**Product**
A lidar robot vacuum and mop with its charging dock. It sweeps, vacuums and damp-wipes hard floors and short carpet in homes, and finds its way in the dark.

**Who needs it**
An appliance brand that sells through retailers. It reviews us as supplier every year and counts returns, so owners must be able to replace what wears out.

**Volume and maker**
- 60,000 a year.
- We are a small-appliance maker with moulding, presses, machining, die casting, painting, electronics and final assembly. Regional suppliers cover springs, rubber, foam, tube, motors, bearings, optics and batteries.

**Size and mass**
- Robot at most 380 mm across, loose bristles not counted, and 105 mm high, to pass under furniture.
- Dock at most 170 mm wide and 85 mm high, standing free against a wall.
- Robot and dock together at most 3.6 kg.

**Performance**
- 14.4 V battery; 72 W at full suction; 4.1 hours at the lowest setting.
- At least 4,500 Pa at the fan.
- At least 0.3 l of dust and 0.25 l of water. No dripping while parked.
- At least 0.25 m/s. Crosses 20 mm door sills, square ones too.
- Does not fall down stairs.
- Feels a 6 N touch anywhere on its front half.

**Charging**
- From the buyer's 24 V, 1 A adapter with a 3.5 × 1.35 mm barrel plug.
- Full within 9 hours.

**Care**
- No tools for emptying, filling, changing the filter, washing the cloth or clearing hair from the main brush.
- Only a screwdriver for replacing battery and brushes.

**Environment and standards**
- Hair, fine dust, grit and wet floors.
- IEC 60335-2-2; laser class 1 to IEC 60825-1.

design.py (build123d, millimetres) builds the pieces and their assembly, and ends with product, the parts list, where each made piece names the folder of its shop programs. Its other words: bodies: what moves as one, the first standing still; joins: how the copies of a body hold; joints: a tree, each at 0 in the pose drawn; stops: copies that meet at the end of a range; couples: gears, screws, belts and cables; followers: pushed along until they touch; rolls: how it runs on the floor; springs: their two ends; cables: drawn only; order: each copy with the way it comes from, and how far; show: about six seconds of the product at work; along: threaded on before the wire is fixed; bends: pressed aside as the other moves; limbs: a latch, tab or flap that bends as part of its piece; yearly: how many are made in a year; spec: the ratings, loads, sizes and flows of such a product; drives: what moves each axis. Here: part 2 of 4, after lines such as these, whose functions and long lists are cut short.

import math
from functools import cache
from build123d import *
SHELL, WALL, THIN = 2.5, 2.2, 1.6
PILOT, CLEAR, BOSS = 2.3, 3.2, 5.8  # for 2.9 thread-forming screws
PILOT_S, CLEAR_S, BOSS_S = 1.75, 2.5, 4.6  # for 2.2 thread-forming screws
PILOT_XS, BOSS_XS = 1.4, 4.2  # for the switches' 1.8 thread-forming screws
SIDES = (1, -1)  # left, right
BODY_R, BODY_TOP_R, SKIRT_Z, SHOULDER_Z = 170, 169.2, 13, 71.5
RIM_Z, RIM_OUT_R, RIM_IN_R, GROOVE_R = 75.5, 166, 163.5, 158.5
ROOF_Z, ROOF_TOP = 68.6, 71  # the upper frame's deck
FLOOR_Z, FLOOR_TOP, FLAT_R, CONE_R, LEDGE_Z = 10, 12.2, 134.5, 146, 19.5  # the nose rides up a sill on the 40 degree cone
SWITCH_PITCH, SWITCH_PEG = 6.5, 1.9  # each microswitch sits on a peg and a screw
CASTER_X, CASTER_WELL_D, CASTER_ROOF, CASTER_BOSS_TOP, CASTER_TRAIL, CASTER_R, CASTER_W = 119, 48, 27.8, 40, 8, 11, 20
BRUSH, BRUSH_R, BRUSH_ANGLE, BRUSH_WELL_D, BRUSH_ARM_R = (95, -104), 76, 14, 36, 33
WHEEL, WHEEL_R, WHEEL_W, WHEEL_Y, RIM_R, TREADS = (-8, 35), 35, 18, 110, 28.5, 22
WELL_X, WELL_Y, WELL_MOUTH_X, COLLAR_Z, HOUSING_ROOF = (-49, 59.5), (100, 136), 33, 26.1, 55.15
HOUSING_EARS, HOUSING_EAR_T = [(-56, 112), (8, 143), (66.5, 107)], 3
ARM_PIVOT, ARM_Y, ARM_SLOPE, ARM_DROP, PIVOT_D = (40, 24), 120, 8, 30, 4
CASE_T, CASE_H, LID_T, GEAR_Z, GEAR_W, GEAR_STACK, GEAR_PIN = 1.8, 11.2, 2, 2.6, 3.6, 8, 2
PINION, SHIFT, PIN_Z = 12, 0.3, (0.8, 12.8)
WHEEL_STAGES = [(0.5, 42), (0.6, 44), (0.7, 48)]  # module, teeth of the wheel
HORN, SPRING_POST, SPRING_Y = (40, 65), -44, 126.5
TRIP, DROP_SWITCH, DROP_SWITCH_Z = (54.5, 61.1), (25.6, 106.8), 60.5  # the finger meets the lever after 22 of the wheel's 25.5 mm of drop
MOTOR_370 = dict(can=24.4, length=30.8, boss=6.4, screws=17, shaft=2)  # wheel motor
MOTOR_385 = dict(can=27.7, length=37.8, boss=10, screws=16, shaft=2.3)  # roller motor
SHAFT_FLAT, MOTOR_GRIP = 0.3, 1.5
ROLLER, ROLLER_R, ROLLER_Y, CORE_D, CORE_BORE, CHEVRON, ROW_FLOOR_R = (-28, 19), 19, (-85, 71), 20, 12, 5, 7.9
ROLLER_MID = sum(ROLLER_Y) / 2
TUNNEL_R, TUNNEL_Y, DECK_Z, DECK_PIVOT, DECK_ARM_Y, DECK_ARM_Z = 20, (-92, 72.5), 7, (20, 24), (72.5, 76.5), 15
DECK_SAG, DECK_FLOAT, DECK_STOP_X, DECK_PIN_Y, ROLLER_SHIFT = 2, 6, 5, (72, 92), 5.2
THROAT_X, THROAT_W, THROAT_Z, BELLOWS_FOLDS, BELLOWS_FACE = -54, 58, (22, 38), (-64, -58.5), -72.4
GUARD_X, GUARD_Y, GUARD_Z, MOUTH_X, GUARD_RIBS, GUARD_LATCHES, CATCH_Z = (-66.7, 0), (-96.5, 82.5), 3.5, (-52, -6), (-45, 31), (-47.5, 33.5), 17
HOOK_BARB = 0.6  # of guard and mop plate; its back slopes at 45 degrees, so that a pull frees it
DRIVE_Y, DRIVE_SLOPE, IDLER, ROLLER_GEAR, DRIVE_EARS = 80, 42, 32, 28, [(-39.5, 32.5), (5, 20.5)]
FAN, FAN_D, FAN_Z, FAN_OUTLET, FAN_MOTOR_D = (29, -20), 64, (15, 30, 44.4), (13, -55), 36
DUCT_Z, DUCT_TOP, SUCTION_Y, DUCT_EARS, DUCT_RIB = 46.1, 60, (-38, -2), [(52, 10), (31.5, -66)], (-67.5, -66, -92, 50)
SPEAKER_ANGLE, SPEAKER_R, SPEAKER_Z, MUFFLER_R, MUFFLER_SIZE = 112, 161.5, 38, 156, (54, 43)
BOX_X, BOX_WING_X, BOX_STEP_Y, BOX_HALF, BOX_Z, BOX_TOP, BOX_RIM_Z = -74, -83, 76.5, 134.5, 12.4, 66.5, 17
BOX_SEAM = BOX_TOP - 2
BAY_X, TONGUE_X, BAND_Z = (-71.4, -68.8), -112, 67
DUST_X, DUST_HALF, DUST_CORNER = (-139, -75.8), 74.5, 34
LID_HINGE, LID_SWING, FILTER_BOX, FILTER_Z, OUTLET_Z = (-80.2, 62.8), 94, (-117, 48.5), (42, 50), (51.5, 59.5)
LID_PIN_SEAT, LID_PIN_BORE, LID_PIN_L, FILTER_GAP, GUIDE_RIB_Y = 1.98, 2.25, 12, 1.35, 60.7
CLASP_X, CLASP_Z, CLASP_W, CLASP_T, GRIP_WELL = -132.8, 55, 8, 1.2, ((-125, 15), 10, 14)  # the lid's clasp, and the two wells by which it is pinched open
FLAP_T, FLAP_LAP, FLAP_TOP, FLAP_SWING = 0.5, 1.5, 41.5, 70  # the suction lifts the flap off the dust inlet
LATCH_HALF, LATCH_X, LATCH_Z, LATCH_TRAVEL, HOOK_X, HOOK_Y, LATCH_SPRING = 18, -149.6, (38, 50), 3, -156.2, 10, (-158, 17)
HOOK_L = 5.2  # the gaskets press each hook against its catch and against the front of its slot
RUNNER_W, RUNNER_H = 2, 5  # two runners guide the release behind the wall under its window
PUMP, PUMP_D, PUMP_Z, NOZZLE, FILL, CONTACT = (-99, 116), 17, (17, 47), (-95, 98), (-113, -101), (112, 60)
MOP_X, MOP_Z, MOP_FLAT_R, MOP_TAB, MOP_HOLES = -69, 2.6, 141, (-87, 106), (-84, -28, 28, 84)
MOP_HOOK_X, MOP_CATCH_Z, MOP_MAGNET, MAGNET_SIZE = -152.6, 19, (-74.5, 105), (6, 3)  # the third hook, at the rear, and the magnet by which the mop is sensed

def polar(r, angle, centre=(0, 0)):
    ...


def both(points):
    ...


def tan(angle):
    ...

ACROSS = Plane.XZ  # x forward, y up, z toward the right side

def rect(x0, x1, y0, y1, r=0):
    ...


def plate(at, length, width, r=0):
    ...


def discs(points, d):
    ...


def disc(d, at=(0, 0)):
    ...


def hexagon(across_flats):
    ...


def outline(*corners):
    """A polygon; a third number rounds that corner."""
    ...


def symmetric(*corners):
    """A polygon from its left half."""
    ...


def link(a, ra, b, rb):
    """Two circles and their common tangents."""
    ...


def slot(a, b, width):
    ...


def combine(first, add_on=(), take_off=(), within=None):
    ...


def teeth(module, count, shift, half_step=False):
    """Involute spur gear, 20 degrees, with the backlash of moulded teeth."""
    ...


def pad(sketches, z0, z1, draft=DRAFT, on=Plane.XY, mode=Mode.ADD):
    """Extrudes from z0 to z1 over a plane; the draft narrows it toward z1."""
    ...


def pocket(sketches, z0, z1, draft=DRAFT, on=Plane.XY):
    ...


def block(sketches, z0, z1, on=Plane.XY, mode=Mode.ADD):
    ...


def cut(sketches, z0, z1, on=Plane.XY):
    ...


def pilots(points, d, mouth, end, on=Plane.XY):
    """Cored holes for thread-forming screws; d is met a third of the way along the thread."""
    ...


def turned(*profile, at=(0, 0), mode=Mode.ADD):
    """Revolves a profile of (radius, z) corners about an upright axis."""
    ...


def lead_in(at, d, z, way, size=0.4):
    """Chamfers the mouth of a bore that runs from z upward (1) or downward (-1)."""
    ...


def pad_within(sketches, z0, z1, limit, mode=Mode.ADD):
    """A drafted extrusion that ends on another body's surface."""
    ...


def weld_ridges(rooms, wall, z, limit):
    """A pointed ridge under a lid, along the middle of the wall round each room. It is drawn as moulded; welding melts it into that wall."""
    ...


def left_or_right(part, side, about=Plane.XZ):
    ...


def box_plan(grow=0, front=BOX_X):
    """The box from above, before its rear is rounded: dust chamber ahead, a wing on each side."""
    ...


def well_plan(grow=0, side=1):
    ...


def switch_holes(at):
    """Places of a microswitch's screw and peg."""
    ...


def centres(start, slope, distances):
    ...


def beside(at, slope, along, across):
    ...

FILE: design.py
_, SECOND_AXLE, FIRST_AXLE, WHEEL_MOTOR = centres(WHEEL, ARM_SLOPE, [m * (PINION + n) / 2 for m, n in WHEEL_STAGES[::-1]])
ARM_SCREWS = [beside(WHEEL_MOTOR, ARM_SLOPE, 11.5, 0), *[beside(WHEEL, ARM_SLOPE, 15, s * 16.2) for s in SIDES]]
IDLER_MODULE = WHEEL_STAGES[1][0]
DRIVE_DISTANCES = [IDLER_MODULE * (ROLLER_GEAR + IDLER) / 2, IDLER_MODULE * (IDLER + PINION) / 2, WHEEL_STAGES[0][0] * (PINION + WHEEL_STAGES[0][1]) / 2]
_, IDLER_AXLE, DRIVE_AXLE, ROLLER_MOTOR = centres(ROLLER, DRIVE_SLOPE, DRIVE_DISTANCES)
DRIVE_SCREWS = [beside(ROLLER_MOTOR, DRIVE_SLOPE, 10.5, 0), *[beside(ROLLER, DRIVE_SLOPE, 8.7, s * 9.8) for s in SIDES]]
BEARING_Z, JOURNAL_Z = (-6, -1), (10.8, 14.8)
HUB_Z, HUB_HEX = -13, 6.8


def motor_screws(at, slope, size):
    return [beside(at, slope, 0, s * size["screws"] / 2) for s in SIDES]


def shaft_section(d):
    """A motor's shaft with its flat."""
    return combine(disc(d), take_off=[rect(d / 2 - SHAFT_FLAT, d, -d, d)])


def arm_plan(inset=0):
    return link(WHEEL, 20 - inset, WHEEL_MOTOR, 15 - inset)


def drive_plan(inset=0):
    return link(ROLLER, 11.8 - inset, ROLLER_MOTOR, 13.8 - inset)


def gear_case(plan, motor, size, slope, axles, screws):
    """A gear case's tub: motor seat, pin bosses and screw bosses."""
    with BuildPart() as case:
        pad(plan(0), 0, CASE_H)
        pocket(plan(THIN), CASE_H, CASE_T)
        block(discs(axles, 5), CASE_T, GEAR_Z - 0.15)
        pad(discs(screws, BOSS_S), CASE_T - 0.5, CASE_H)
        pilots(screws, PILOT_S, CASE_H, CASE_T)
        cut(discs(axles, GEAR_PIN - 0.02), PIN_Z[0], GEAR_Z)
        cut([disc(size["boss"] + 0.1, motor), discs(motor_screws(motor, slope, size), 2.8)], 0, GEAR_Z)
        cut(discs(motor_screws(motor, slope, size), 5.3), MOTOR_GRIP, CASE_T)
    return case.part


def gear_lid(plan, sketch, motor, slope, axles, screws):
    """A gear case's lid, with its spigot and the pins' seats."""
    with BuildPart() as lid:
        block(sketch, CASE_H, CASE_H + LID_T)
        block(combine(plan(THIN + 0.1), within=Pos(*motor) * Rot(0, 0, slope) * rect(-6, 6, -20, 20), take_off=[plan(THIN + 1.2)]), CASE_H - 1, CASE_H)
        block(discs(axles, 5), GEAR_Z + GEAR_STACK + 0.15, CASE_H + LID_T + 0.6)
        cut(discs(axles, GEAR_PIN + 0.05), GEAR_Z, PIN_Z[1] + 0.1)
        for at in axles:
            lead_in(at, GEAR_PIN, GEAR_Z + GEAR_STACK + 0.15, 1, 0.3)
        cut(discs(screws, CLEAR_S), CASE_H, CASE_H + LID_T)
    return lid.part


@cache
def make_wheel_arm(side):
    with BuildPart() as arm:
        pad(link(ARM_PIVOT, 4.2, (ARM_PIVOT[0], ARM_PIVOT[1] + 4.5), 3), 0, CASE_H)
        cut(arm_plan(0.8), 0, CASE_H)
        add(gear_case(arm_plan, WHEEL_MOTOR, MOTOR_370, ARM_SLOPE, [FIRST_AXLE, SECOND_AXLE], ARM_SCREWS))
        pad(disc(8.1, ARM_PIVOT), 0.5, WELL_Y[0] + 0.5 - ARM_Y)  # pivot sleeve
        cut(disc(PIVOT_D - 0.04, ARM_PIVOT), -ARM_Y, CASE_H)  # grips the pin at the sleeve's end; the cover holds its other end
        pocket(disc(PIVOT_D + 0.55, ARM_PIVOT), CASE_H, WELL_Y[0] + 4.5 - ARM_Y)
        pad(disc(20, WHEEL), 0.5, BEARING_Z[0])  # seat of the 688 bearing
        ribs = [Pos(*WHEEL) * Rot(0, 0, 30 * k) * outline((7.9, 0), (8.3, -0.5), (8.3, 0.5)) for k in range(12)]  # pointed, so that the bearing crushes them and spares the seat
        cut(combine(disc(16.04, WHEEL), take_off=ribs), BEARING_Z[0], BEARING_Z[1])
        cut(disc(13, WHEEL), BEARING_Z[1], CASE_T)
        lead_in(WHEEL, 16, BEARING_Z[0], 1)
        block(combine(link(polar(13, 60, WHEEL_MOTOR), 4.5, TRIP, 2), take_off=[arm_plan(0.8)]), 0, CASE_T)  # the finger that works the switch
        pad(disc(4, TRIP), 0, -7.5)
    return left_or_right(arm.part, -side, Plane.XY)


@cache
def make_arm_cover(side):
    horn = link(beside(WHEEL_MOTOR, ARM_SLOPE, -2, 5), 8, HORN, 3)
    with BuildPart() as cover:
        add(gear_lid(arm_plan, combine(arm_plan(), [horn, link(ARM_PIVOT, 4.2, WHEEL_MOTOR, 6)]), WHEEL_MOTOR, ARM_SLOPE, [FIRST_AXLE, SECOND_AXLE], ARM_SCREWS))
        pad(disc(11.4, WHEEL), CASE_H + 0.5, CASE_H - 4)
        cut(disc(7.92, WHEEL), CASE_H - 4, CASE_H)
        lead_in(WHEEL, 8, CASE_H - 4, 1)
        pad(disc(3.6, HORN), CASE_H + 0.5, SPRING_Y - ARM_Y - 3.5)  # the spring's stud
        block(disc(7, ARM_PIVOT), CASE_H, WELL_Y[1] - 0.4 - ARM_Y)
        cut(disc(PIVOT_D + 0.05, ARM_PIVOT), 0, ARM_Y)
    return left_or_right(cover.part, -side, Plane.XY)


def motor_pinion(size):
    with BuildPart() as pinion:
        block(teeth(WHEEL_STAGES[0][0], PINION, SHIFT), 0, GEAR_W + 0.6)
        cut(shaft_section(size["shaft"] - 0.06), 0, GEAR_STACK)
        lead_in((0, 0), size["shaft"], 0, 1, 0.1)
    return pinion.part


@cache
def make_wheel_pinion():
    return motor_pinion(MOTOR_370)


@cache
def make_roller_pinion():
    return motor_pinion(MOTOR_385)


def compound_gear(stage):
    (module, count), next_module = WHEEL_STAGES[stage], WHEEL_STAGES[stage + 1][0]
    with BuildPart() as gear:
        block(teeth(module, count, -SHIFT, True), 0, GEAR_W)
        cut(combine(disc(module * count - 6.5), take_off=[disc(7)]), 0, GEAR_W / 2)
        block(teeth(next_module, PINION, SHIFT), GEAR_W, GEAR_STACK)
        cut(disc(GEAR_PIN + 0.12), 0, GEAR_STACK)
    return gear.part


@cache
def make_first_gear():
    return compound_gear(0)


@cache
def make_second_gear():
    return compound_gear(1)


@cache
def make_output_gear():
    module, count = WHEEL_STAGES[2]
    with BuildPart() as gear:
        block(teeth(module, count, -SHIFT, True), GEAR_Z, GEAR_Z + 4)
        cut(combine(disc(module * count - 7), take_off=[disc(10)]), GEAR_Z + 2.2, GEAR_Z + 4)
        pad(disc(10.2), GEAR_Z, BEARING_Z[1])  # shoulder for the inner ring
        block(disc(8.06), BEARING_Z[0] + 0.1, BEARING_Z[1])
        pad(hexagon(HUB_HEX), BEARING_Z[0] + 0.1, HUB_Z + 0.2)
        block(disc(3.9), GEAR_Z + 4, CASE_H - 0.3)
        pilots([(0, 0)], PILOT, HUB_Z, GEAR_Z + 2)
    return gear.part


@cache
def make_wheel():
    inner, outer = WHEEL_Y - WHEEL_W / 2 - ARM_Y, WHEEL_Y + WHEEL_W / 2 - ARM_Y
    with BuildPart() as wheel:
        turned((0, HUB_Z - 2), (RIM_R - 2.2, HUB_Z - 2), (RIM_R - 2, inner), (RIM_R + 1.5, inner), (RIM_R + 1.5, inner + 1.2), (RIM_R + 0.12, inner + 1.2),
               (RIM_R - 0.08, outer), (RIM_R - 1.9, outer), (RIM_R - 2.2, HUB_Z), (6, HUB_Z), (5.15, BEARING_Z[0]), (0, BEARING_Z[0]))
        pad([Rot(0, 0, 60 * k) * rect(12, RIM_R - 1.2, -0.7, 0.7) for k in range(6)], HUB_Z - 0.5, BEARING_Z[0] - 1)
        pad([Rot(0, 0, 60 * k + 30) * rect(RIM_R - 1, RIM_R + 1.2, -0.9, 0.9) for k in range(6)], inner + 1, outer - 2)  # keys for the tyre
        pocket(hexagon(HUB_HEX + 0.08), BEARING_Z[0], HUB_Z)
        cut(disc(CLEAR), inner, outer)
    return wheel.part


@cache
def make_tyre():
    """Moulded over the wheel: two rows of blocks, half a step apart."""
    half, step = WHEEL_W / 2, 360 / TREADS
    with BuildPart() as tyre:
        turned((RIM_R - 1, -half), (WHEEL_R - 0.9, -half), (WHEEL_R - 0.1, 0.8 - half), (WHEEL_R, 0), (WHEEL_R - 0.1, half - 0.8), (WHEEL_R - 0.9, half), (RIM_R - 1, half))
        add(Pos(0, 0, ARM_Y - WHEEL_Y) * make_wheel(), mode=Mode.SUBTRACT)
        gap = outline((WHEEL_R - 1.8, -1.5), (WHEEL_R + 1, -2.2), (WHEEL_R + 1, 2.2), (WHEEL_R - 1.8, 1.5))
        for s in SIDES:
            pocket([Rot(0, 0, step * (k + s / 4)) * gap for k in range(TREADS)], s * half, 0)
    return tyre.part


def motor_notch():
    """Where the motor passes through the housing's inboard wall."""
    return rect(17.5, WELL_X[1] - 2.5, WELL_Y[0] - 6, WELL_Y[0] + 1.5)


def spring_window():
    """Under the lip of the spring's post, for the mould's steel."""
    return rect(SPRING_POST - 3.2, SPRING_POST - 1.7, SPRING_Y - 1.6, SPRING_Y + 1.6)

@cache
def make_wheel_housing(side):
    roof_top, hood_y = HOUSING_ROOF + 1.8, WHEEL_Y + WHEEL_W / 2 + 0.9
    with BuildPart() as hood:
        block(disc(2 * WHEEL_R + 6, WHEEL), -WELL_Y[0] + 3, -hood_y - 3, ACROSS)
        pad(rect(-60, 60, WELL_Y[0] - WALL + 0.3, hood_y + 1.9), HOUSING_ROOF, RIM_Z, mode=Mode.INTERSECT)
    with BuildPart() as tyre_room:
        block(disc(2 * WHEEL_R + 2.6, WHEEL), -WELL_Y[0] + 3, -hood_y - 3, ACROSS)
        pad(rect(-60, 60, WELL_Y[0] + 0.1, hood_y), HOUSING_ROOF - 1, RIM_Z, mode=Mode.INTERSECT)
    with BuildPart() as housing:
        pad(well_plan(WALL), COLLAR_Z, roof_top)
        add(hood.part)
        pad(rect(12, WELL_X[1] - 1.5, WELL_Y[0] - THIN, WELL_Y[0]), HOUSING_ROOF + 1, roof_top + 6)  # a rib bridges the motor notch
        anchor = lambda x, y: (min(max(x, WELL_X[0] + 2), WELL_X[1] - 2), min(y, WELL_Y[1] - 2))
        block([slot(p, anchor(*p), 8) for p in HOUSING_EARS], COLLAR_Z, COLLAR_Z + HOUSING_EAR_T)
        pocket(well_plan(0.3), COLLAR_Z, HOUSING_ROOF)
        add(tyre_room.part, mode=Mode.SUBTRACT)
        pocket(motor_notch(), COLLAR_Z - 1, HOUSING_ROOF)
        # the arm's top swings in this opening; its rear edge is the upper stop
        opening = outline((-5.5, hood_y + 2.2), (24, hood_y + 2.2), (24, ARM_Y - 0.7), (53, ARM_Y - 0.7), (53, WELL_Y[1] - 0.6), (-5.5, WELL_Y[1] - 0.6))
        cut(combine(opening, [rect(TRIP[0] - 2.7, TRIP[0] + 2.7, ARM_Y - 8.2, ARM_Y + CASE_T + 0.8)]), HOUSING_ROOF - 0.1, roof_top + 1)
        cut(rect(-5.5, 25, ARM_Y - 0.7, hood_y + 2.3), HOUSING_ROOF - 0.1, roof_top + 0.4)
        pad(plate((SPRING_POST, SPRING_Y), 3.6, 3.2), HOUSING_ROOF + 1, HORN[1] + 2.6)  # the spring's post, with a lip
        block(rect(SPRING_POST - 2.8, SPRING_POST, SPRING_Y - 1.3, SPRING_Y + 1.3), HORN[1] + 1, HORN[1] + 2.6)
        cut(spring_window(), HOUSING_ROOF - 1, HORN[1] + 1)
        block(outline((SPRING_POST, roof_top), (SPRING_POST + 24, roof_top), (SPRING_POST, HORN[1] - 3.4)), -SPRING_Y - 0.8, -SPRING_Y + 0.8, ACROSS)  # its gusset
        switch_screw, switch_peg = switch_holes(DROP_SWITCH)
        pad(combine(slot(switch_screw, switch_peg, 1.6), [disc(BOSS_XS, switch_screw), disc(3.2, switch_peg)]), roof_top - 0.5, DROP_SWITCH_Z)
        block(disc(SWITCH_PEG, switch_peg), DROP_SWITCH_Z, DROP_SWITCH_Z + 3)
        cut(disc(PILOT_XS, switch_screw), HOUSING_ROOF - 1, DROP_SWITCH_Z)
        stop = ARM_PIVOT[0] - (HORN[1] - ARM_PIVOT[1]) * math.sin(math.radians(ARM_DROP)) - 3.05
        block(rect(stop - 5, stop, ARM_Y + CASE_H - 0.4, WELL_Y[1] + 1.8), roof_top, roof_top + 3)  # the horn meets this at full drop
        cut(discs(HOUSING_EARS, CLEAR), COLLAR_Z, COLLAR_Z + HOUSING_EAR_T)
    return left_or_right(housing.part, side)


# The wheel spring is close wound, with about 2 N of initial tension; the robot's weight holds each arm on its upper stop
WHEEL_SPRING = dict(wire=0.7, outer=6, active_coils=58, free_length=51, fitted_length=HORN[0] - SPRING_POST - 3.5, ends="hooks")
RELEASE_SPRING = dict(wire=0.6, outer=7, active_coils=10, free_length=27, fitted_length=LATCH_Z[0] - LATCH_SPRING[1], ends="closed")


def coil(spring):
    with BuildPart() as tube:
        block(combine(disc(spring["outer"]), take_off=[disc(spring["outer"] - 2 * spring["wire"])]), 0, spring["fitted_length"])
    return tube.part


def make_wheel_spring():
    return coil(WHEEL_SPRING)


def make_release_spring():
    return coil(RELEASE_SPRING)


# ---------------------------------------------------------------- caster, built about its swivel

FORK_Z, FORK_ROOF, FORK_RAMP, STEM_D, STEM_HEAD, STEM_TOP = 4.5, 23, 38, 4, (7, 1.2), CASTER_BOSS_TOP + 2.8
AXLE_D, AXLE_L, AXLE_NECK, AXLE_CLIP = 3, 35, 2.4, (5.6, 8, 16)  # width, foot and root of the clips, from which the owner pulls the roller to clean it
STEM_GROOVE = (3.2, CASTER_BOSS_TOP + 0.2, CASTER_BOSS_TOP + 0.85)


def fork_pocket(grow=0):
    return rect(-CASTER_TRAIL - CASTER_R - 1 - grow, STEM_HEAD[0] / 2 + 1 + grow, -CASTER_W / 2 - 0.6 - grow, CASTER_W / 2 + 0.6 + grow, 2 + grow)


def fork_ramp(inset=0):
    """What is taken off the fork's front, seen from the side, so that it slides up a sill."""
    start = (fork_pocket().bounding_box().max.X, FORK_Z + inset / math.cos(math.radians(FORK_RAMP)))
    low, high = polar(-8, FORK_RAMP, start), polar(30, FORK_RAMP, start)
    return outline(low, high, (high[0], low[1]))


def axle_keyhole():
    """Seen from the side: seat, neck and mouth, and a slit above that lets the two fingers spread."""
    x, (_, foot, root) = -CASTER_TRAIL, AXLE_CLIP
    mouth = [(AXLE_NECK / 2, CASTER_R), (AXLE_NECK / 2, foot + 1.5), (AXLE_D / 2 + 0.3, foot)]
    return combine(disc(AXLE_D - 0.04, (x, CASTER_R)), [outline(*[(x + u, z) for u, z in mouth], *[(x - u, z) for u, z in mouth[::-1]]), slot((x, CASTER_R), (x, root - 1.6), 1.2)])


def axle_windows():
    """Round the two clips, and under the axle's ends."""
    return [rect(-CASTER_TRAIL - AXLE_CLIP[0] / 2 - 1.2, -CASTER_TRAIL + AXLE_CLIP[0] / 2 + 1.2, s * CASTER_W / 2, s * CASTER_WELL_D / 2) for s in SIDES]


@cache
def make_caster_fork():
    r, top, cheek = CASTER_WELL_D / 2 - 1.3, FORK_ROOF + 2, CASTER_W / 2 + 0.6
    x, (width, foot, root) = -CASTER_TRAIL, AXLE_CLIP
    with BuildPart() as coring:
        turned((0, FORK_Z + 1.8), (r - 2, FORK_Z + 1.8, 10), (r - 1.8, top + 1), (0, top + 1))
        cut(fork_ramp(1.8), -r, r, ACROSS)
        pocket([fork_pocket(1.9), plate((-20, 0), 10, CASTER_W + 4.6)], FORK_Z, top + 1)
    with BuildPart() as fork:
        turned((0, FORK_Z), (r - 0.2, FORK_Z, 11.5), (r, top), (0, top))
        cut(fork_ramp(), -r, r, ACROSS)
        add(coring.part, mode=Mode.SUBTRACT)
        pocket(fork_pocket(), FORK_Z - 1, FORK_ROOF)
        pocket(axle_windows(), FORK_Z - 1, root)
        for s in SIDES:
            block(outline((x - width / 2 - 0.1, root + 0.5), (x - width / 2, foot), (x + width / 2, foot), (x + width / 2 + 0.1, root + 0.5)), s * cheek, s * (cheek + 1.6), ACROSS)
        cut(axle_keyhole(), -r, r, ACROSS)
        block(disc(9), top, CASTER_ROOF)  # thrust face
        cut(disc(STEM_D - 0.1), FORK_ROOF - 1, CASTER_ROOF)
    return fork.part


@cache
def make_caster_roller():
    half = CASTER_W / 2
    with BuildPart() as roller:
        with BuildSketch(ACROSS):
            with BuildLine():
                ThreePointArc((CASTER_R - 2, -half), (CASTER_R, 0), (CASTER_R - 2, half))
                hollow = [(CASTER_R - 3.1, half), (CASTER_R - 3.3, 1.1), (3.7, 1.1), (3.5, half), (1.68, half)]
                Polyline((CASTER_R - 2, half), *hollow, (1.58, 0), *[(x, -z) for x, z in hollow[::-1]], (CASTER_R - 2, -half))
            make_face()
        revolve(axis=Axis.Z)
    return roller.part


def stem_profile():
    low = FORK_ROOF - STEM_HEAD[1]
    return [(0, low), (STEM_HEAD[0] / 2, low), (STEM_HEAD[0] / 2, FORK_ROOF), (STEM_D / 2, FORK_ROOF), (STEM_D / 2, STEM_TOP - 0.4), (STEM_D / 2 - 0.4, STEM_TOP), (0, STEM_TOP)]


@cache
def make_caster_stem():
    with BuildPart() as stem:
        turned(*stem_profile())
        cut(combine(disc(6), take_off=[disc(STEM_GROOVE[0])]), *STEM_GROOVE[1:])  # for a DIN 6799 clip
    return stem.part


# ---------------------------------------------------------------- brush deck

def tunnel_section(r, low):
    """An arch over the roller, whose legs spread by 4 degrees."""
    left, right = polar(r, 176, ROLLER), polar(r, 4, ROLLER)
    spread = (left[1] - low) * tan(4)
    with BuildSketch() as sketch:
        with BuildLine():
            ThreePointArc(right, polar(r, 90, ROLLER), left)
            Polyline(left, (left[0] - spread, low), (right[0] + spread, low), right)
        make_face()
    return sketch.sketch


def tunnel(wall, low, right=TUNNEL_Y[0] - 0.3):
    with BuildPart() as arch:
        block(tunnel_section(TUNNEL_R + wall, low), -100, 130, ACROSS)
        pad(rect(-70, 10, right, TUNNEL_Y[1] + wall + 0.3), low, DUCT_Z, mode=Mode.INTERSECT)
    return arch.part


def throat_plan(grow=0):
    """Seen from the front."""
    return rect(ROLLER_MID - THROAT_W / 2 - grow, ROLLER_MID + THROAT_W / 2 + grow, THROAT_Z[0] - grow, THROAT_Z[1] + grow, 4 + grow)


DECK_FLANGE_X = (-58, -2.2)


def deck_arms():
    """Each arm is thicker at its end, where it closes the pin's hole."""
    x, (inner, outer) = DECK_PIVOT[0], DECK_ARM_Y
    corners = [(-12, inner), (x - 4.5, inner), (x - 4.5, inner - 2.2), (x + 4.5, inner - 2.2), (x + 4.5, outer), (-12, outer)]
    return [outline(*[(u, s * y) for u, y in corners]) for s in SIDES]


@cache
def make_brush_deck():
    """Its right end is open: with the guard off, the roller slides that way off its hexagon and drops out."""
    with BuildPart() as deck:
        add(tunnel(2, DECK_Z))
        block(rect(*DECK_FLANGE_X, GUARD_Y[0] + 1.8, GUARD_Y[1] - 4, 2), DECK_Z, DECK_Z + 2)
        cut([rect(-5.1, 0, s * (DECK_ARM_Y[0] - 0.5), s * (DECK_ARM_Y[1] + 2.5)) for s in SIDES], DECK_Z, DECK_Z + 2)
        pad(throat_plan(0.2), ROLLER[0] - 4, THROAT_X, on=Plane.YZ)
        # catches for the guard's hooks, and the pivot arms
        pad([rect(DECK_FLANGE_X[0], DECK_FLANGE_X[0] + 2, y - 7, y + 7) for y in GUARD_LATCHES], DECK_Z + 1, CATCH_Z)
        pad([rect(DECK_FLANGE_X[1] - 1.5, DECK_FLANGE_X[1], y - 7, y + 7) for y in GUARD_LATCHES], DECK_Z + 1, CATCH_Z)
        pad(deck_arms(), DECK_ARM_Z, DECK_PIVOT[1] + 4.5)
        block([rect(-7, -5.1, s * DECK_ARM_Y[0], s * DECK_ARM_Y[1]) for s in SIDES], DECK_Z + 1, DECK_ARM_Z)
        pad(discs(DRIVE_EARS, BOSS + 0.2), -TUNNEL_Y[1] - 1, -DRIVE_Y, on=ACROSS)
        add(tunnel(0, DECK_Z - 1, -120), mode=Mode.SUBTRACT)
        pocket(throat_plan(-THIN), THROAT_X - 1, ROLLER[0], on=Plane.YZ)
        for s in SIDES:
            cut(disc(PIVOT_D - 0.04, DECK_PIVOT), s * DECK_PIN_Y[0], s * DECK_PIN_Y[1], ACROSS)
        cut([discs(DRIVE_EARS, PILOT), disc(7.5, ROLLER)], -TUNNEL_Y[1] + 2, -DRIVE_Y, ACROSS)
    return deck.part


@cache
def make_drive_case():
    with BuildPart() as case:
        block([combine(slot(p, q, 8), take_off=[drive_plan(0.8)]) for p, q in zip(DRIVE_EARS, (ROLLER, DRIVE_AXLE))], 0, 2)
        add(gear_case(drive_plan, ROLLER_MOTOR, MOTOR_385, DRIVE_SLOPE, [IDLER_AXLE, DRIVE_AXLE], DRIVE_SCREWS))
        pad(disc(13.6, ROLLER), 0.5, -4.2)  # seat of a 6 x 10 bush
        cut([disc(9.92, ROLLER), discs(DRIVE_EARS, CLEAR)], -5, CASE_T + 0.3)
        lead_in(ROLLER, 10, -4.2, 1)
    return left_or_right(case.part, -1, Plane.XY)


@cache
def make_drive_cover():
    with BuildPart() as cover:
        add(gear_lid(drive_plan, drive_plan(), ROLLER_MOTOR, DRIVE_SLOPE, [IDLER_AXLE, DRIVE_AXLE], DRIVE_SCREWS))
        block(disc(11.4, ROLLER), JOURNAL_Z[0], CASE_H)
        pad(disc(11.4, ROLLER), CASE_H, JOURNAL_Z[1] + 1.2)  # closed seat of a 4 x 8 bush
        cut(disc(7.92, ROLLER), GEAR_Z, JOURNAL_Z[1])
        lead_in(ROLLER, 8, JOURNAL_Z[0], 1)
    return left_or_right(cover.part, -1, Plane.XY)


@cache
def make_idler_gear():
    with BuildPart() as gear:
        block(teeth(IDLER_MODULE, IDLER, -SHIFT, True), GEAR_STACK - GEAR_W, GEAR_STACK)
        block(disc(4.1), 0, GEAR_STACK - GEAR_W)
        cut(disc(GEAR_PIN + 0.12), 0, GEAR_STACK)
    return gear.part


DRIVE_HEX = 5


@cache
def make_roller_gear():
    top, tip = GEAR_Z + GEAR_STACK, ROLLER_Y[1] - DRIVE_Y
    with BuildPart() as gear:
        block(teeth(IDLER_MODULE, ROLLER_GEAR, SHIFT), top - GEAR_W, top)
        block(disc(3.9), top, JOURNAL_Z[1] - 0.3)
        pad(disc(8), top - GEAR_W, CASE_T + 0.2)
        pad(disc(5.96), CASE_T + 0.2, tip + 1)
        pad(hexagon(DRIVE_HEX), tip + 1, tip - 5)
        pocket(disc(2.3), tip - 5, top - GEAR_W)
    return gear.part


def chevron(width, ends=2.5):
    """A row along the roller, seen from outside: x across the row, y along the roller from its middle."""
    half = (ROLLER_Y[1] - ROLLER_Y[0]) / 2 - ends
    line = [(-CHEVRON, -half), (CHEVRON, 0), (-CHEVRON, half)]
    return outline(*[(x - width / 2, y) for x, y in line], *[(x + width / 2, y) for x, y in line[::-1]])


def row_plane(quarter):
    return Plane(Rot(0, 90 * quarter, 0))


CORE_HALF = (ROLLER_Y[1] - ROLLER_Y[0]) / 2 - 1.5
ROW_W = 1.6


def row_root(width, ends, top):
    """A groove, or what stands in it; its floor is round, so that it is equally deep all along the chevron."""
    with BuildPart() as root:
        block(chevron(width, ends), CORE_D / 4, top)
        cut(disc(2 * ROW_FLOOR_R), -CORE_HALF, CORE_HALF, ACROSS)
    return root.part


@cache
def make_roller_core():
    """Along y about its middle, with a chevron groove on each of four sides."""
    with BuildPart() as core:
        block(disc(CORE_D), -CORE_HALF, CORE_HALF, ACROSS)
        for s in SIDES:
            pocket(disc(CORE_BORE + 1.4), s * CORE_HALF, s * 1.2, on=ACROSS)
            cut(plate((0, 0), CORE_D + 1, 3), s * CORE_HALF, s * (CORE_HALF - 0.9), ACROSS)  # keyway of the end cap
        for quarter in range(4):
            add(row_plane(quarter).location * row_root(ROW_W, 4, CORE_D), mode=Mode.SUBTRACT)
    return core.part


def roller_cap():
    """A plug for the core's end, with a key across; z = 0 is the core's end face."""
    with BuildPart() as cap:
        block(disc(CORE_D), 0, 1.5)
        pad(disc(CORE_BORE + 1.48), 0, -7)
        block(combine(plate((0, 0), CORE_D, 2.9), within=disc(CORE_D - 0.4)), -0.8, 0)
    return cap.part


@cache
def make_drive_cap():
    with BuildPart() as cap:
        add(roller_cap())
        pocket(Rot(0, 0, -DRIVE_SLOPE) * hexagon(DRIVE_HEX + 0.08), 1.5, -5.4)
        turned((4.2, -7), (5.5, -7), (5.4, -0.8), (4.3, -0.8), mode=Mode.SUBTRACT)
    return cap.part


@cache
def make_idle_cap():
    with BuildPart() as cap:
        add(roller_cap())
        pocket(disc(9), -7, -0.8)
        block(disc(3.9), 1.5, 6)
    return cap.part


def roller_envelope():
    """The roller's swept body, relieved where the guard's ribs cross it."""
    with BuildPart() as envelope:
        block(disc(2 * ROLLER_R), -80, 80, ACROSS)
        for y in GUARD_RIBS:
            cut(combine(disc(50), take_off=[disc(26)]), ROLLER_MID - y - 3, ROLLER_MID - y + 3, ACROSS)
    return envelope.part


@cache
def make_roller_blade():
    """Moulded into the core's groove, in a grade that bonds to ABS."""
    with BuildPart() as blade:
        add(row_root(ROW_W, 4, CORE_D / 2))
        pad(chevron(ROW_W, 4), CORE_D / 2, ROLLER_R + 1)
        add(roller_envelope(), mode=Mode.INTERSECT)
    return blade.part


@cache
def make_bristle_row():
    half = (ROLLER_Y[1] - ROLLER_Y[0]) / 2 - 4
    tufts = [(CHEVRON * (1 - 2 * abs(y) / half), y) for y in range(-72, 73, 3) if all(abs(y + ROLLER_MID - rib) > 3.5 for rib in GUARD_RIBS)]
    with BuildPart() as row:
        add(row_root(ROW_W - 0.08, 4.2, CORE_D / 2 + 0.5))
        add([solid for x, y in tufts for solid in block(plate((x, y), 1.2, 2.2), CORE_D / 2 + 0.5, math.sqrt(ROLLER_R ** 2 - (abs(x) + 0.6) ** 2), mode=Mode.PRIVATE)])
    return row.part


@cache
def make_bearing_block():
    """Closes the tunnel's right end; the guard holds it from below and from the side."""
    with BuildPart() as end:
        pad(tunnel_section(TUNNEL_R - 0.1, DECK_Z), 0, 6.2, 1)
        pocket(tunnel_section(TUNNEL_R - 1.7, DECK_Z + THIN), 6.2, THIN, 1)
        pad(disc(11.6, ROLLER), 1, 6.2)
        cut(disc(7.92, ROLLER), 0, 4)
        lead_in(ROLLER, 8, 0, 1, 0.7)
        cut(disc(5, ROLLER), 4, 6.2)
    return end.part


def hook_section(root, catch, thickness):
    """A snap hook whose face is u = 0, with a ramp on both sides of its barb."""
    crest = catch + HOOK_BARB
    return [(0, root), (0, catch), (HOOK_BARB, crest), (HOOK_BARB, crest + 0.3), (-0.4, crest + 2.2), (0.2 - thickness, crest + 2.2), (-thickness, root)]


def guard_hooks():
    """For each hook: the face of the deck's catch, the way to the barb, and its y."""
    return [(x, way, y) for x, way in ((DECK_FLANGE_X[0] - 0.05, 1), (DECK_FLANGE_X[1] + 0.05, -1)) for y in GUARD_LATCHES]


def guard_windows():
    """Under the barbs, for the mould's steel."""
    return [rect(x - way * 0.12, x + way * 1.6, y - 5.2, y + 5.2) for x, way, y in guard_hooks()]


@cache
def make_brush_guard():
    mouth_y = (ROLLER_Y[0] - 1, ROLLER_Y[1] + 1)
    with BuildPart() as guard:
        pad(rect(*GUARD_X, *GUARD_Y, 4), DECK_Z, DECK_Z - 1.2)
        pad(rect(GUARD_X[0] + 0.1, GUARD_X[1] - 0.1, GUARD_Y[0] + 0.1, GUARD_Y[1] - 0.1, 3.9), DECK_Z - 1.2, GUARD_Z, 45)
        cut(rect(MOUTH_X[0] + 6, MOUTH_X[1], *mouth_y, 1), 0, DECK_Z)
        cut(rect(MOUTH_X[0], MOUTH_X[1], *mouth_y, 1), 0, GUARD_Z + 1.5)  # the scraper's seat
        block([rect(MOUTH_X[0] + 6, MOUTH_X[1] + 1, y - 1.5, y + 1.5) for y in GUARD_RIBS], GUARD_Z, GUARD_Z + 2)
        block([rect(MOUTH_X[0] + 5, MOUTH_X[0] + 7, y - 1.5, y + 1.5) for y in GUARD_RIBS], GUARD_Z + 1.5, DECK_Z)
        cut([rect(GUARD_X[0] + 1.5, DECK_FLANGE_X[0] - 1.8, y - 13, y + 13, 1) for y in GUARD_LATCHES], 0, DECK_Z)  # finger holes
        block([rect(-56, -48, y0, y0 + 1.4) for y0 in (GUARD_Y[0] + 0.2, GUARD_Y[1] - 3.8)], DECK_Z, DECK_Z + 2)  # locate it sideways
        pad(rect(ROLLER[0] - 10, ROLLER[0] + 10, TUNNEL_Y[0] + 0.2, TUNNEL_Y[0] - 2), DECK_Z, ROLLER[1] - 4)  # keeps the bearing block in
        for x, way, y in guard_hooks():
            block(outline(*[(x + way * u, z) for u, z in hook_section(DECK_Z - 1, CATCH_Z, 1.3)]), -y - 5, -y + 5, ACROSS)
        pocket(guard_windows(), GUARD_Z, CATCH_Z)
    return guard.part


SCRAPER_SECTION = [(MOUTH_X[0] + 0.2, GUARD_Z + 1.5), (MOUTH_X[0] + 0.2, GUARD_Z - 0.3), (MOUTH_X[0] + 4.8, 0.3), (MOUTH_X[0] + 5.8, 0.3), (MOUTH_X[0] + 5.8, GUARD_Z + 1.5)]


@cache
def make_scraper():
    with BuildPart() as scraper:
        block(outline(*SCRAPER_SECTION), -ROLLER_Y[1], -ROLLER_Y[0], ACROSS)
    return scraper.part


@cache
def make_bellows():
    """Built along its own z, which is the robot's x: two flanges grip the bay wall, two thin folds let the deck float, a cuff grips its throat."""
    face = BELLOWS_FACE
    with BuildPart() as bellows:
        block(throat_plan(0.7), face, THROAT_X + 2)
        block(throat_plan(1.5), face, BAY_X[1] + 1)
        block(throat_plan(1.5), THROAT_X - 1, THROAT_X + 2)
        block(throat_plan(4), face, BAY_X[0] + 0.2)
        block(combine(throat_plan(4), within=rect(-99, 99, THROAT_Z[0] - 1.5, 99)), BAY_X[1] - 0.1, BAY_X[1] + 1.5)
        for x in BELLOWS_FOLDS:
            block(throat_plan(3.3), x - 2, x + 2)
            cut(throat_plan(2.5), x - 1.2, x + 1.2)
        cut(throat_plan(-0.1), face, THROAT_X + 2)
    return bellows.part


# ---------------------------------------------------------------- side brush, built about its shaft

BRUSH_SQUARE, BRUSH_HUB_Z, BRUSH_ARM_Z, BRUSH_ARM_T, BRUSH_KNEE_R, BRUSH_DROOP = 5, (5, 15), 7.8, 3, 25.5, 25
TUFT_D, TUFT_SEAT = 1.6, 6
BRUSH_TIP = (BRUSH_ARM_R, BRUSH_ARM_Z - (BRUSH_ARM_R - BRUSH_KNEE_R) * tan(BRUSH_DROOP))


def brush_arm_plan():
    return outline((9, -3), (BRUSH_ARM_R + 1, -2), (BRUSH_ARM_R + 1, 2), (9, 3))


def tuft_plane(k):
    """The end of an arm; its z runs out along the tuft, sloping down."""
    out, down = polar(1, BRUSH_DROOP)
    return Plane(origin=(*polar(BRUSH_TIP[0], 120 * k), BRUSH_TIP[1]), x_dir=(*polar(1, 120 * k + 90), 0), z_dir=(*polar(out, 120 * k), -down))


@cache
def make_side_brush():
    (low, high), half = BRUSH_HUB_Z, BRUSH_ARM_T / 2
    edge = lambda s: [(8, BRUSH_ARM_Z + s * half), (BRUSH_KNEE_R + s * half * tan(BRUSH_DROOP / 2), BRUSH_ARM_Z + s * half), polar(s * half, 90 - BRUSH_DROOP, BRUSH_TIP)]
    with BuildPart() as arm:
        block(outline(*edge(1), *edge(-1)[::-1]), -4, 4, ACROSS)
        block(brush_arm_plan(), 0, high, mode=Mode.INTERSECT)
    with BuildPart() as hub:
        turned((0, low), (7, low), (13, low + 1.5), (12.5, low + 4.5), (9.6, high), (0, high))
        add([Rot(0, 0, 120 * k) * arm.part for k in range(3)])
        turned((5.2, high), (8.6, high), (8.5, low + 2.6), (5.3, low + 2.6), mode=Mode.SUBTRACT)
        pocket(plate((0, 0), BRUSH_SQUARE + 0.15, BRUSH_SQUARE + 0.15), high, low + 4)
        cut(disc(6.2), low, low + 2.4)
        cut(disc(CLEAR), low, high)
        for k in range(3):
            cut(disc(TUFT_D), -TUFT_SEAT, 1, tuft_plane(k))
    return hub.part


@cache
def make_tuft():
    """A bundle of bristles that fans out flat. Free, it runs straight on to 15 below the floor; it is drawn as the floor bends it."""
    top, bottom = [polar(s * 1.1, 90 - BRUSH_DROOP, BRUSH_TIP) for s in SIDES]
    landing = lambda start, z: (start[0] + (start[1] - z) / tan(BRUSH_DROOP), z, 25)
    with BuildPart() as tuft:
        block(disc(TUFT_D + 0.15), -TUFT_SEAT, 0.1, tuft_plane(0))
        block(outline(top, bottom, landing(bottom, 0), (BRUSH_R, 0), (BRUSH_R, 2), landing(top, 2)), -2, 2, ACROSS)
    return tuft.part


# ---------------------------------------------------------------- air path

DUCT_MOUTH_Y = -134
DUCT_SPOUT_X = BAY_X[0] - 0.5


def duct_plan():
    y0, y1 = SUCTION_Y
    return outline((48, y1 + 2, 12), (DUCT_SPOUT_X, y1 + 2), (DUCT_SPOUT_X, y0 - 2), (BAY_X[1] + 0.5, y0 - 2), (BAY_X[1] + 0.5, -92), (-79, -92, 4),
                   (-79, DUCT_MOUTH_Y), (-52.5, DUCT_MOUTH_Y), (-52.5, -92), (-30, -72), (26, -72, 6), (26, y0 - 2), (48, y0 - 2, 12))


def duct_channels():
    y0, y1 = SUCTION_Y
    return [outline((46, y1, 10), (DUCT_SPOUT_X - 2, y1), (DUCT_SPOUT_X - 2, y0), (46, y0, 10)),
            outline((24, y0 - 2, 4), (BAY_X[1] + 2.5, y0 - 2, 2), (BAY_X[1] + 2.5, -94), (-77, -94, 2), (-77, DUCT_MOUTH_Y - 2), (-54.5, DUCT_MOUTH_Y - 2),
                    (-54.5, -91), (-31, -70), (24, -70, 4))]


def fan_ports():
    return [disc(30, FAN), plate(FAN_OUTLET, 18, 22, 3)]


@cache
def make_air_duct():
    """Two channels side by side: from the box to the fan, and from the fan to the vent."""
    with BuildPart() as duct:
        pad(duct_plan(), DUCT_Z, DUCT_TOP)
        block([slot(p, q, 8) for p, q in zip(DUCT_EARS, ((42, -4), (22, -64)))], DUCT_Z, DUCT_Z + 2)
        pocket(duct_channels(), DUCT_TOP, DUCT_Z + 2)
        cut(fan_ports() + [discs(DUCT_EARS, CLEAR)], DUCT_Z, DUCT_Z + 2.1)
    return duct.part


@cache
def make_duct_lid():
    with BuildPart() as lid:
        block(duct_plan(), DUCT_TOP, DUCT_TOP + THIN)
        y0, y1 = SUCTION_Y
        block([rect(-60, 30, y0 + 0.1, y0 + 1.3), rect(-60, 30, y1 - 1.3, y1 - 0.1), rect(-76.8, -54.7, -112, -110.8), rect(44.6, 45.9, -26, -14)], DUCT_TOP - 1, DUCT_TOP)
        weld_ridges(duct_channels(), 2, DUCT_TOP, duct_plan())
    return lid.part


def fan_plan():
    return combine(disc(FAN_D, FAN), [plate(FAN_OUTLET, 26, 30, 5), plate((FAN_OUTLET[0], FAN[1] - 15), 26, 24)])


def fan_gasket_plan():
    return combine(disc(42, FAN), [plate(FAN_OUTLET, 26, 30, 5), slot(FAN, FAN_OUTLET, 22)], fan_ports())


def port_ring(low):
    """Round the clean-air port, seen from the front."""
    y0, y1 = SUCTION_Y
    return combine(rect(y0 - 2.5, y1 + 2.5, low, OUTLET_Z[1] + 3, 1), take_off=[port_plan()])


def port_plan():
    return rect(SUCTION_Y[0] + 1, SUCTION_Y[1] - 1, *OUTLET_Z, 1.5)


def lid_seal_plan():
    return combine(dust_plan(-1.3), within=rect(-150, -86, -99, 99), take_off=[dust_plan(-4.6)])


def sheet(plan, thickness):
    with BuildPart() as piece:
        block(plan, 0, thickness)
    return piece.part


# Gaskets are drawn free, and reach into their neighbours by their squeeze of 28 to 36 per cent.
FOAM = {"fan": 2.5, "spout": 3.5, "port": 2, "inlet": 3, "lid": 2.5, "muffler": 8}


def make_fan_gasket():
    return sheet(fan_gasket_plan(), FOAM["fan"])


def make_spout_gasket():
    return sheet(port_ring(DUCT_Z - 0.5), FOAM["spout"])


def make_port_gasket():
    """Its two arms seal the dust lid along the hinge."""
    reach = DUST_HALF - 4.6
    return sheet(combine(port_ring(OUTLET_Z[0] - 4), [rect(-reach, reach, OUTLET_Z[1], OUTLET_Z[1] + 3)]), FOAM["port"])


def make_inlet_gasket():
    return sheet(combine(throat_plan(4), take_off=[throat_plan(-0.1)]), FOAM["inlet"])


def make_inlet_flap():
    """Its top edge is bonded to the box's wall; the origin lies on that edge."""
    half = THROAT_W / 2 + FLAP_LAP
    return sheet(outline((-half, 0, 1), (half, 0, 1), (half, THROAT_Z[0] - FLAP_LAP - FLAP_TOP, 5), (-half, THROAT_Z[0] - FLAP_LAP - FLAP_TOP, 5)), FLAP_T)


def make_lid_seal():
    return sheet(lid_seal_plan(), FOAM["lid"])


def make_muffler():
    return sheet(plate((0, 0), *MUFFLER_SIZE, 2), FOAM["muffler"])


@cache
def make_fan_cup():
    with BuildPart() as cup:
        turned((0, FLOOR_TOP), (FAN_MOTOR_D / 2 + 2.05, FLOOR_TOP), (FAN_MOTOR_D / 2 + 2.2, 23), (FAN_MOTOR_D / 2 - 0.1, 23), (FAN_MOTOR_D / 2 - 0.1, FAN_Z[0]), (0, FAN_Z[0]))
        cut(disc(22), FLOOR_TOP, FAN_Z[0])
    return cup.part


# ---------------------------------------------------------------- dust and water box

def dust_plan(grow=0):
    return symmetric((DUST_X[1] + grow, DUST_HALF + grow), (DUST_X[0] - grow, DUST_HALF + grow, DUST_CORNER + grow))


def latch_well(grow=0):
    return rect(-180, LATCH_X + grow, -LATCH_HALF - grow, LATCH_HALF + grow)


def dry_rooms(grow=0):
    """The pump's room in the left wing, and the shaft of the right mop tab."""
    return [rect(-113 - grow, -70, 91 - grow, 140), rect(-95 - grow, -70, -MOP_TAB[1] - 8 - grow, -MOP_TAB[1] + 8 + grow)]


def box_bowl(inset):
    r = BODY_TOP_R - inset
    return turned((0, BOX_Z + inset), (156, BOX_Z + inset), (r - 0.5, BOX_RIM_Z + inset), (r, BOX_SEAM + bool(inset)), (0, BOX_SEAM + bool(inset)), mode=Mode.PRIVATE)

def box_notches():
    """Open at the top: the release's window, and the seat of the pump's contacts."""
    with BuildPart() as notches:
        pad(rect(-180, -160, -LATCH_HALF, LATCH_HALF), BOX_SEAM + 1, LATCH_Z[0])
        pad(plate((BOX_WING_X + 1, CONTACT[0]), 10, 14.2), BOX_SEAM + 1, CONTACT[1] - 3)
    return notches.part


HOSE_D, HOSE_BORE, HOSE_TOP, HOSE_SEAT, PUMP_WALL = 4, 2.5, BOX_SEAM - 3.5, 3.6, (88.4, 91)
PORTS = [(PUMP[0] + s * 4, PUMP[1]) for s in SIDES]  # outlet, inlet
INTAKE = (PORTS[1][0], 80.2)


@cache
def make_box():
    with BuildPart() as inside:
        pad(box_plan(-1.8, DUST_X[1]), BOX_SEAM + 1, BOX_Z)
        add(box_bowl(1.9), mode=Mode.INTERSECT)
    with BuildPart() as tank:
        add(inside.part)
        pocket([dust_plan(2.6), latch_well(2.6), *dry_rooms(2.6)], BOX_Z, BOX_SEAM + 2)
        pocket(rect(BOX_WING_X - 2.3, -60, -BOX_STEP_Y - 2, BOX_STEP_Y + 2), BOX_Z, BOX_SEAM + 2)
    with BuildPart() as box:
        pad(box_plan(), BOX_SEAM, BOX_Z - 1)
        add(box_bowl(0), mode=Mode.INTERSECT)
        add(tank.part, mode=Mode.SUBTRACT)
        pocket(dust_plan(), BOX_SEAM, BOX_Z + 1.9)
        pad_within([latch_well(), *dry_rooms()], BOX_SEAM, BOX_Z, inside.part, Mode.SUBTRACT)
        add(box_notches(), mode=Mode.SUBTRACT)
        # the release's spring seat and lower stops
        pad(disc(9, (LATCH_SPRING[0], 0)), BOX_Z + 1.5, LATCH_SPRING[1])
        pad(disc(4, (LATCH_SPRING[0], 0)), LATCH_SPRING[1], LATCH_SPRING[1] + 10)
        pad([rect(LATCH_X - 6, LATCH_X + 0.5, s * 12, s * 13.8) for s in SIDES], BOX_Z + 1, LATCH_Z[0] - LATCH_TRAVEL)
        # the pump's socket, its nozzle, and the way of its intake hose
        pad_within(disc(PUMP_D + 3.2, PUMP), BOX_Z, PUMP_Z[0] + 7, box_bowl(1))
        pocket(disc(PUMP_D + 0.3, PUMP), PUMP_Z[0] + 7, PUMP_Z[0])
        pad(disc(3.2, NOZZLE), BOX_Z + 1, BOX_Z + 8)
        pad(disc(4, NOZZLE), BOX_Z + 1, BOX_Z - 3)
        cut(disc(1.3, NOZZLE), BOX_Z - 3, BOX_Z + 8)
        cut(slot((INTAKE[0], HOSE_TOP), (INTAKE[0], HOSE_TOP + 6), HOSE_SEAT), -93, -87, ACROSS)
        cut([rect(MOP_TAB[0] - 2.5, MOP_TAB[0], s * MOP_TAB[1] - 7.4, s * MOP_TAB[1] + 7.4) for s in SIDES], BOX_Z - 1, BOX_Z + 3)
        pad(rect(MOP_HOOK_X - 1.5, MOP_HOOK_X, -4.5, 4.5), BOX_Z + 1, MOP_CATCH_Z)
        cut(rect(MOP_HOOK_X, MOP_HOOK_X + 2.4, -4.5, 4.5), BOX_Z - 1, BOX_Z + 3)
        # dust inlet, clean-air port and hinge holes
        cut([throat_plan(-0.5), port_plan()], DUST_X[1] - 2, BOX_X + 1, Plane.YZ)
        cut(disc(LID_PIN_BORE, LID_HINGE), -BOX_STEP_Y - 1, BOX_STEP_Y + 1, ACROSS)
    return box.part


def fill_plan(grow=0):
    return slot(polar(7, 135, FILL), polar(7, -45, FILL), 12 + 2 * grow)


LEDGE_TOP = BOX_TOP - 3.4


@cache
def make_tank_top():
    with BuildPart() as top:
        block(combine(box_plan(), within=disc(2 * BODY_TOP_R)), BOX_SEAM, BOX_TOP)
        # the ledge that the dust lid shuts on, which also locates the top
        behind = rect(-150, -85, -99, 99)
        block(combine(dust_plan(-0.15), within=behind, take_off=[dust_plan(-4.6)]), LEDGE_TOP - 1.4, LEDGE_TOP)
        block(combine(dust_plan(-0.15), within=behind, take_off=[dust_plan(-1.1)]), LEDGE_TOP, BOX_SEAM + 0.5)
        cut(combine(dust_plan(-1.1), [rect(-85, LID_HINGE[0] + 4, -DUST_HALF + 0.1, DUST_HALF - 0.1)], within=rect(-150, LID_HINGE[0] + 4, -99, 99)), LEDGE_TOP, BOX_TOP)
        # the catch of the lid's clasp hangs from the ledge, with a ramp on top
        x = DUST_X[0] + 4.6
        catch = [(x - 1.7, LEDGE_TOP - 1), (x - 1.55, CLASP_Z), (CLASP_X, CLASP_Z), (CLASP_X, CLASP_Z + 0.6), (x + 0.1, CLASP_Z + 3), (x, LEDGE_TOP - 1)]
        block(outline(*catch), -CLASP_W, CLASP_W, ACROSS)
        tank = combine(box_plan(-1.8), within=disc(2 * BODY_TOP_R - 3.6), take_off=[dust_plan(1.8), latch_well(1.8), *dry_rooms(1.8), rect(BOX_WING_X - 1.8, -60, -99, 99)])
        weld_ridges([tank, dust_plan()], 1.8, BOX_SEAM, box_plan())
        # a saddle squeezes the intake hose where it leaves the tank, and a rib holds the pump down
        block(rect(INTAKE[0] - HOSE_SEAT / 2, INTAKE[0] + HOSE_SEAT / 2, *PUMP_WALL), HOSE_TOP + 1, BOX_SEAM)
        cut(disc(HOSE_SEAT, (INTAKE[0], HOSE_TOP)), -PUMP_WALL[1], -PUMP_WALL[0], ACROSS)
        pad(plate((PUMP[0], PUMP[1] + 5.5), 8, 1.8), BOX_SEAM + 0.5, PUMP_Z[1] + 0.1)
        # the fill plug's seat, with a nick for a fingernail
        nick = polar(15.5, 135, FILL)
        pad([fill_plan(3.6), disc(10, nick)], BOX_SEAM + 0.5, BOX_SEAM - 1.5)
        cut([fill_plan(2.2), disc(7, nick)], BOX_TOP - 1.5, BOX_TOP)
        cut(fill_plan(), BOX_SEAM - 2, BOX_TOP)
        cut(disc(1.2, (-125, 90)), BOX_SEAM, BOX_TOP)  # lets air into the tank
        cut([rect(-180, HOOK_X - 2.5, -LATCH_HALF, LATCH_HALF), *[rect(HOOK_X - 0.3, HOOK_X + HOOK_L + 0.05, s * (HOOK_Y - 2), s * (HOOK_Y + 2)) for s in SIDES]], BOX_SEAM, BOX_TOP)
    return top.part


@cache
def make_fill_plug():
    with BuildPart() as plug:
        block(fill_plan(2), BOX_TOP - 1.5, BOX_TOP)
        block(fill_plan(0.25), BOX_SEAM - 1.5, BOX_TOP - 1.5)
        pad(fill_plan(0.6), BOX_SEAM - 1.5, BOX_SEAM - 3, 30)  # a bead that catches under the tank top
        pocket(fill_plan(-1.6), BOX_SEAM - 3, BOX_TOP - 1.5)
    return plug.part


def filter_plan(grow=0):
    return rect(FILTER_BOX[0] - grow, DUST_X[1] - FILTER_GAP + grow, -FILTER_BOX[1] - grow, FILTER_BOX[1] + grow, 3 + grow)


LID_PIN_Y = BOX_STEP_Y - 0.1 - LID_PIN_L


@cache
def make_dust_lid():
    (x, z), half = LID_HINGE, DUST_HALF - 0.4
    r = BOX_TOP - z
    with BuildPart() as lid:
        block(combine(dust_plan(-1.4), within=rect(-150, x, -99, 99)), BOX_TOP - 1.8, BOX_TOP)
        block(combine(disc(2 * r, LID_HINGE), within=rect(x - 0.1, x + r, z, BOX_TOP), take_off=[disc(2 * r - 3.6, LID_HINGE)]), -half, half, ACROSS)
        for s in SIDES:  # knuckles
            block(combine(disc(2 * r, LID_HINGE), [rect(x - r, x, z, BOX_TOP)], [rect(x - r, x + r, z - r, z - 2.4)]), s * half, s * (half - 4), ACROSS)
            block(combine(disc(5.6, LID_HINGE), [rect(x - 2.8, x, z, BOX_TOP - 1)], [rect(x - r, x + r, z - r, z - 2.4)]), s * (half - 4), s * (half - LID_PIN_L + 0.5), ACROSS)
        # the filter's box hangs under the lid
        with BuildPart() as holder:
            pad(filter_plan(), z, FILTER_Z[0] + 1)
            block(combine(filter_plan(), within=rect(-150, x, -99, 99)), z, BOX_TOP - 1)
            block(combine(disc(2 * r - 1, LID_HINGE), within=rect(x, x + r, z, BOX_TOP)), -FILTER_BOX[1], FILTER_BOX[1], ACROSS)
            pocket(filter_plan(-1.5), FILTER_Z[0] + 1, FILTER_Z[1])
            pocket(filter_plan(-2.1), FILTER_Z[1], z)
            cut(combine(filter_plan(-2.3), within=rect(-150, x, -99, 99)), z, BOX_TOP - 1.8)
        add(holder.part)
        block(rect(x + r - 1.8, DUST_X[1] - FILTER_GAP, -half, half), OUTLET_Z[1], z)  # carries the arms of the port gasket
        block([plate((-113, s * GUIDE_RIB_Y), 26, 2.4, 1) for s in SIDES], BOX_TOP, BAND_Z - 0.2)  # skids under the frame's ribs
        cut(port_plan(), x, BOX_X, Plane.YZ)
        for s in SIDES:
            cut(disc(LID_PIN_SEAT, LID_HINGE), s * half, s * (LID_PIN_Y - 0.2), ACROSS)
        # the clasp holds the lid on its seal against 4 N, and lets go at a pull of about 11 N
        block(outline(*[(CLASP_X + 0.05 - u, -depth) for u, depth in hook_section(1 - BOX_TOP, -CLASP_Z, CLASP_T)]), -CLASP_W / 2, CLASP_W / 2, ACROSS)
        at, length, width = GRIP_WELL
        pad([plate(p, length + 3, width + 3, 4.5) for p in both([at])], BOX_TOP - 1, BOX_TOP - 8, 4)
        pocket([plate(p, length, width, 3) for p in both([at])], BOX_TOP, BOX_TOP - 6.5, 4)
    return lid.part


@cache
def make_box_release():
    """Built along its own z, which is the robot's x: thumb ledge, runners, back plate and two hooks."""
    half, back, top = LATCH_HALF - 0.6, LATCH_X - 0.6, ROOF_Z - 0.2
    with BuildPart() as release:
        runners = [rect(s * (half - RUNNER_W), s * half, LATCH_Z[0] - RUNNER_H, LATCH_Z[0]) for s in SIDES]
        pad(combine(rect(-half, half, *LATCH_Z), runners), back, -BODY_R)
        block(disc(2 * BODY_TOP_R - 5), 0, ROOF_Z, Plane(Plane.YZ.location.inverse()), Mode.INTERSECT)
        block(rect(-half, half, LATCH_Z[1] - 1, BOX_SEAM), back - 2.4, back)
        cut(outline((-4, LATCH_Z[1] - 3, 0.5), (4, LATCH_Z[1] - 3, 0.5), (0, LATCH_Z[1] - 8, 0.5)), -BODY_R, 2.9 - BODY_TOP_R)  # arrow: press down
        for s in SIDES:
            pocket(rect(s * 0.8, s * (half - 1.8), LATCH_Z[0] + 1.8, LATCH_Z[1] - 1.8), back, -BODY_R + 6.5)
            hook = [(HOOK_X, BOX_SEAM - 3), (HOOK_X + HOOK_L, BOX_SEAM - 3), (HOOK_X + HOOK_L, BOX_TOP), (HOOK_X + 1, top), (HOOK_X, top)]
            block(outline(*hook), -s * (HOOK_Y - 1.6), -s * (HOOK_Y + 1.6), Plane(Plane.YZ.location.inverse() * ACROSS.location))
    return release.part


def mop_dish(low, high, r):
    """A layer of the mop between two heights; toward the rim it rises with the box."""
    rise = (SKIRT_Z + 0.6 - MOP_Z) * (r - MOP_FLAT_R) / (BODY_TOP_R - 0.5 - MOP_FLAT_R)
    return turned((0, low), (MOP_FLAT_R, low), (r, low + rise), (r, high + rise), (MOP_FLAT_R, high), (0, high), mode=Mode.PRIVATE)


def mop_plan(inset=0):
    notch = symmetric((-160 + inset, 18 + inset), (-175, 42 + inset))
    return combine(rect(-190, MOP_X - inset, -BOX_HALF + 0.3 + inset, BOX_HALF - 0.3 - inset, 5), take_off=[notch])


@cache
def make_mop_plate():
    top, catch, rim = MOP_Z + 2, BOX_Z + 1.9, BODY_TOP_R - 0.5
    with BuildPart() as holder:
        add(mop_dish(MOP_Z, top, rim))
        turned((rim - 1.8, SKIRT_Z + 1.5), (rim, SKIRT_Z + 1.5), (rim - 0.05, BOX_RIM_Z - 0.1), (rim - 1.7, BOX_RIM_Z - 0.7))
        block(mop_plan(), 0, BOX_RIM_Z, mode=Mode.INTERSECT)
        # the gutter, which each pulse of the pump floods as far as all four holes
        gutter = lambda width: slot((NOZZLE[0], -NOZZLE[1]), NOZZLE, width)
        pad(gutter(9), top - 0.5, top + 3)
        pocket(gutter(6), top + 3, top)
        cut(discs([(NOZZLE[0], y) for y in MOP_HOLES], 1.6), 0, top + 1)
        pad([plate(p, 10, 1.8) for p in both([(-128, 30), (-108, 86)])], top - 0.5, BOX_Z)  # ribs that bear on the box
        for s in SIDES:
            x, y = MOP_TAB[0] - 0.1, s * MOP_TAB[1]
            cut(rect(x, x + 1.2, y - 4, y + 4), 0, top + 1)
            # locating posts, pointed so that the plate can be tipped off without levering on them
            post = [(-1.25, top - 0.5), (1.25, top - 0.5), (1.15, BOX_Z + 0.3), (0.55, catch), (-0.55, catch), (-1.15, BOX_Z + 0.3)]
            with BuildPart() as posts:
                block(outline(*[(MOP_TAB[0] - 1.25 + u, z) for u, z in post]), -y - 8, -y + 8, ACROSS)
                pad([plate((MOP_TAB[0], y + k * 6.3), 8, 2.2) for k in SIDES], top - 0.5, catch, mode=Mode.INTERSECT)
            add(posts.part)
            block(outline(*[(x + u, z) for u, z in hook_section(top - 0.5, catch, 1.4)]), -y - 4, -y + 4, ACROSS)
        # the rear hook holds the plate up against its ribs
        x = MOP_HOOK_X + 0.1
        cut(rect(x - 1.2, x, -4, 4), 0, BOX_Z)
        block(outline(*[(x - u, z) for u, z in hook_section(top + 3.2, MOP_CATCH_Z, 1.4)]), -4, 4, ACROSS)
        pad(disc(MAGNET_SIZE[0] + 3, MOP_MAGNET), top - 0.5, top + MAGNET_SIZE[1] + 0.6)
        cut(disc(MAGNET_SIZE[0] + 0.1, MOP_MAGNET), top, BOX_Z)
    return holder.part
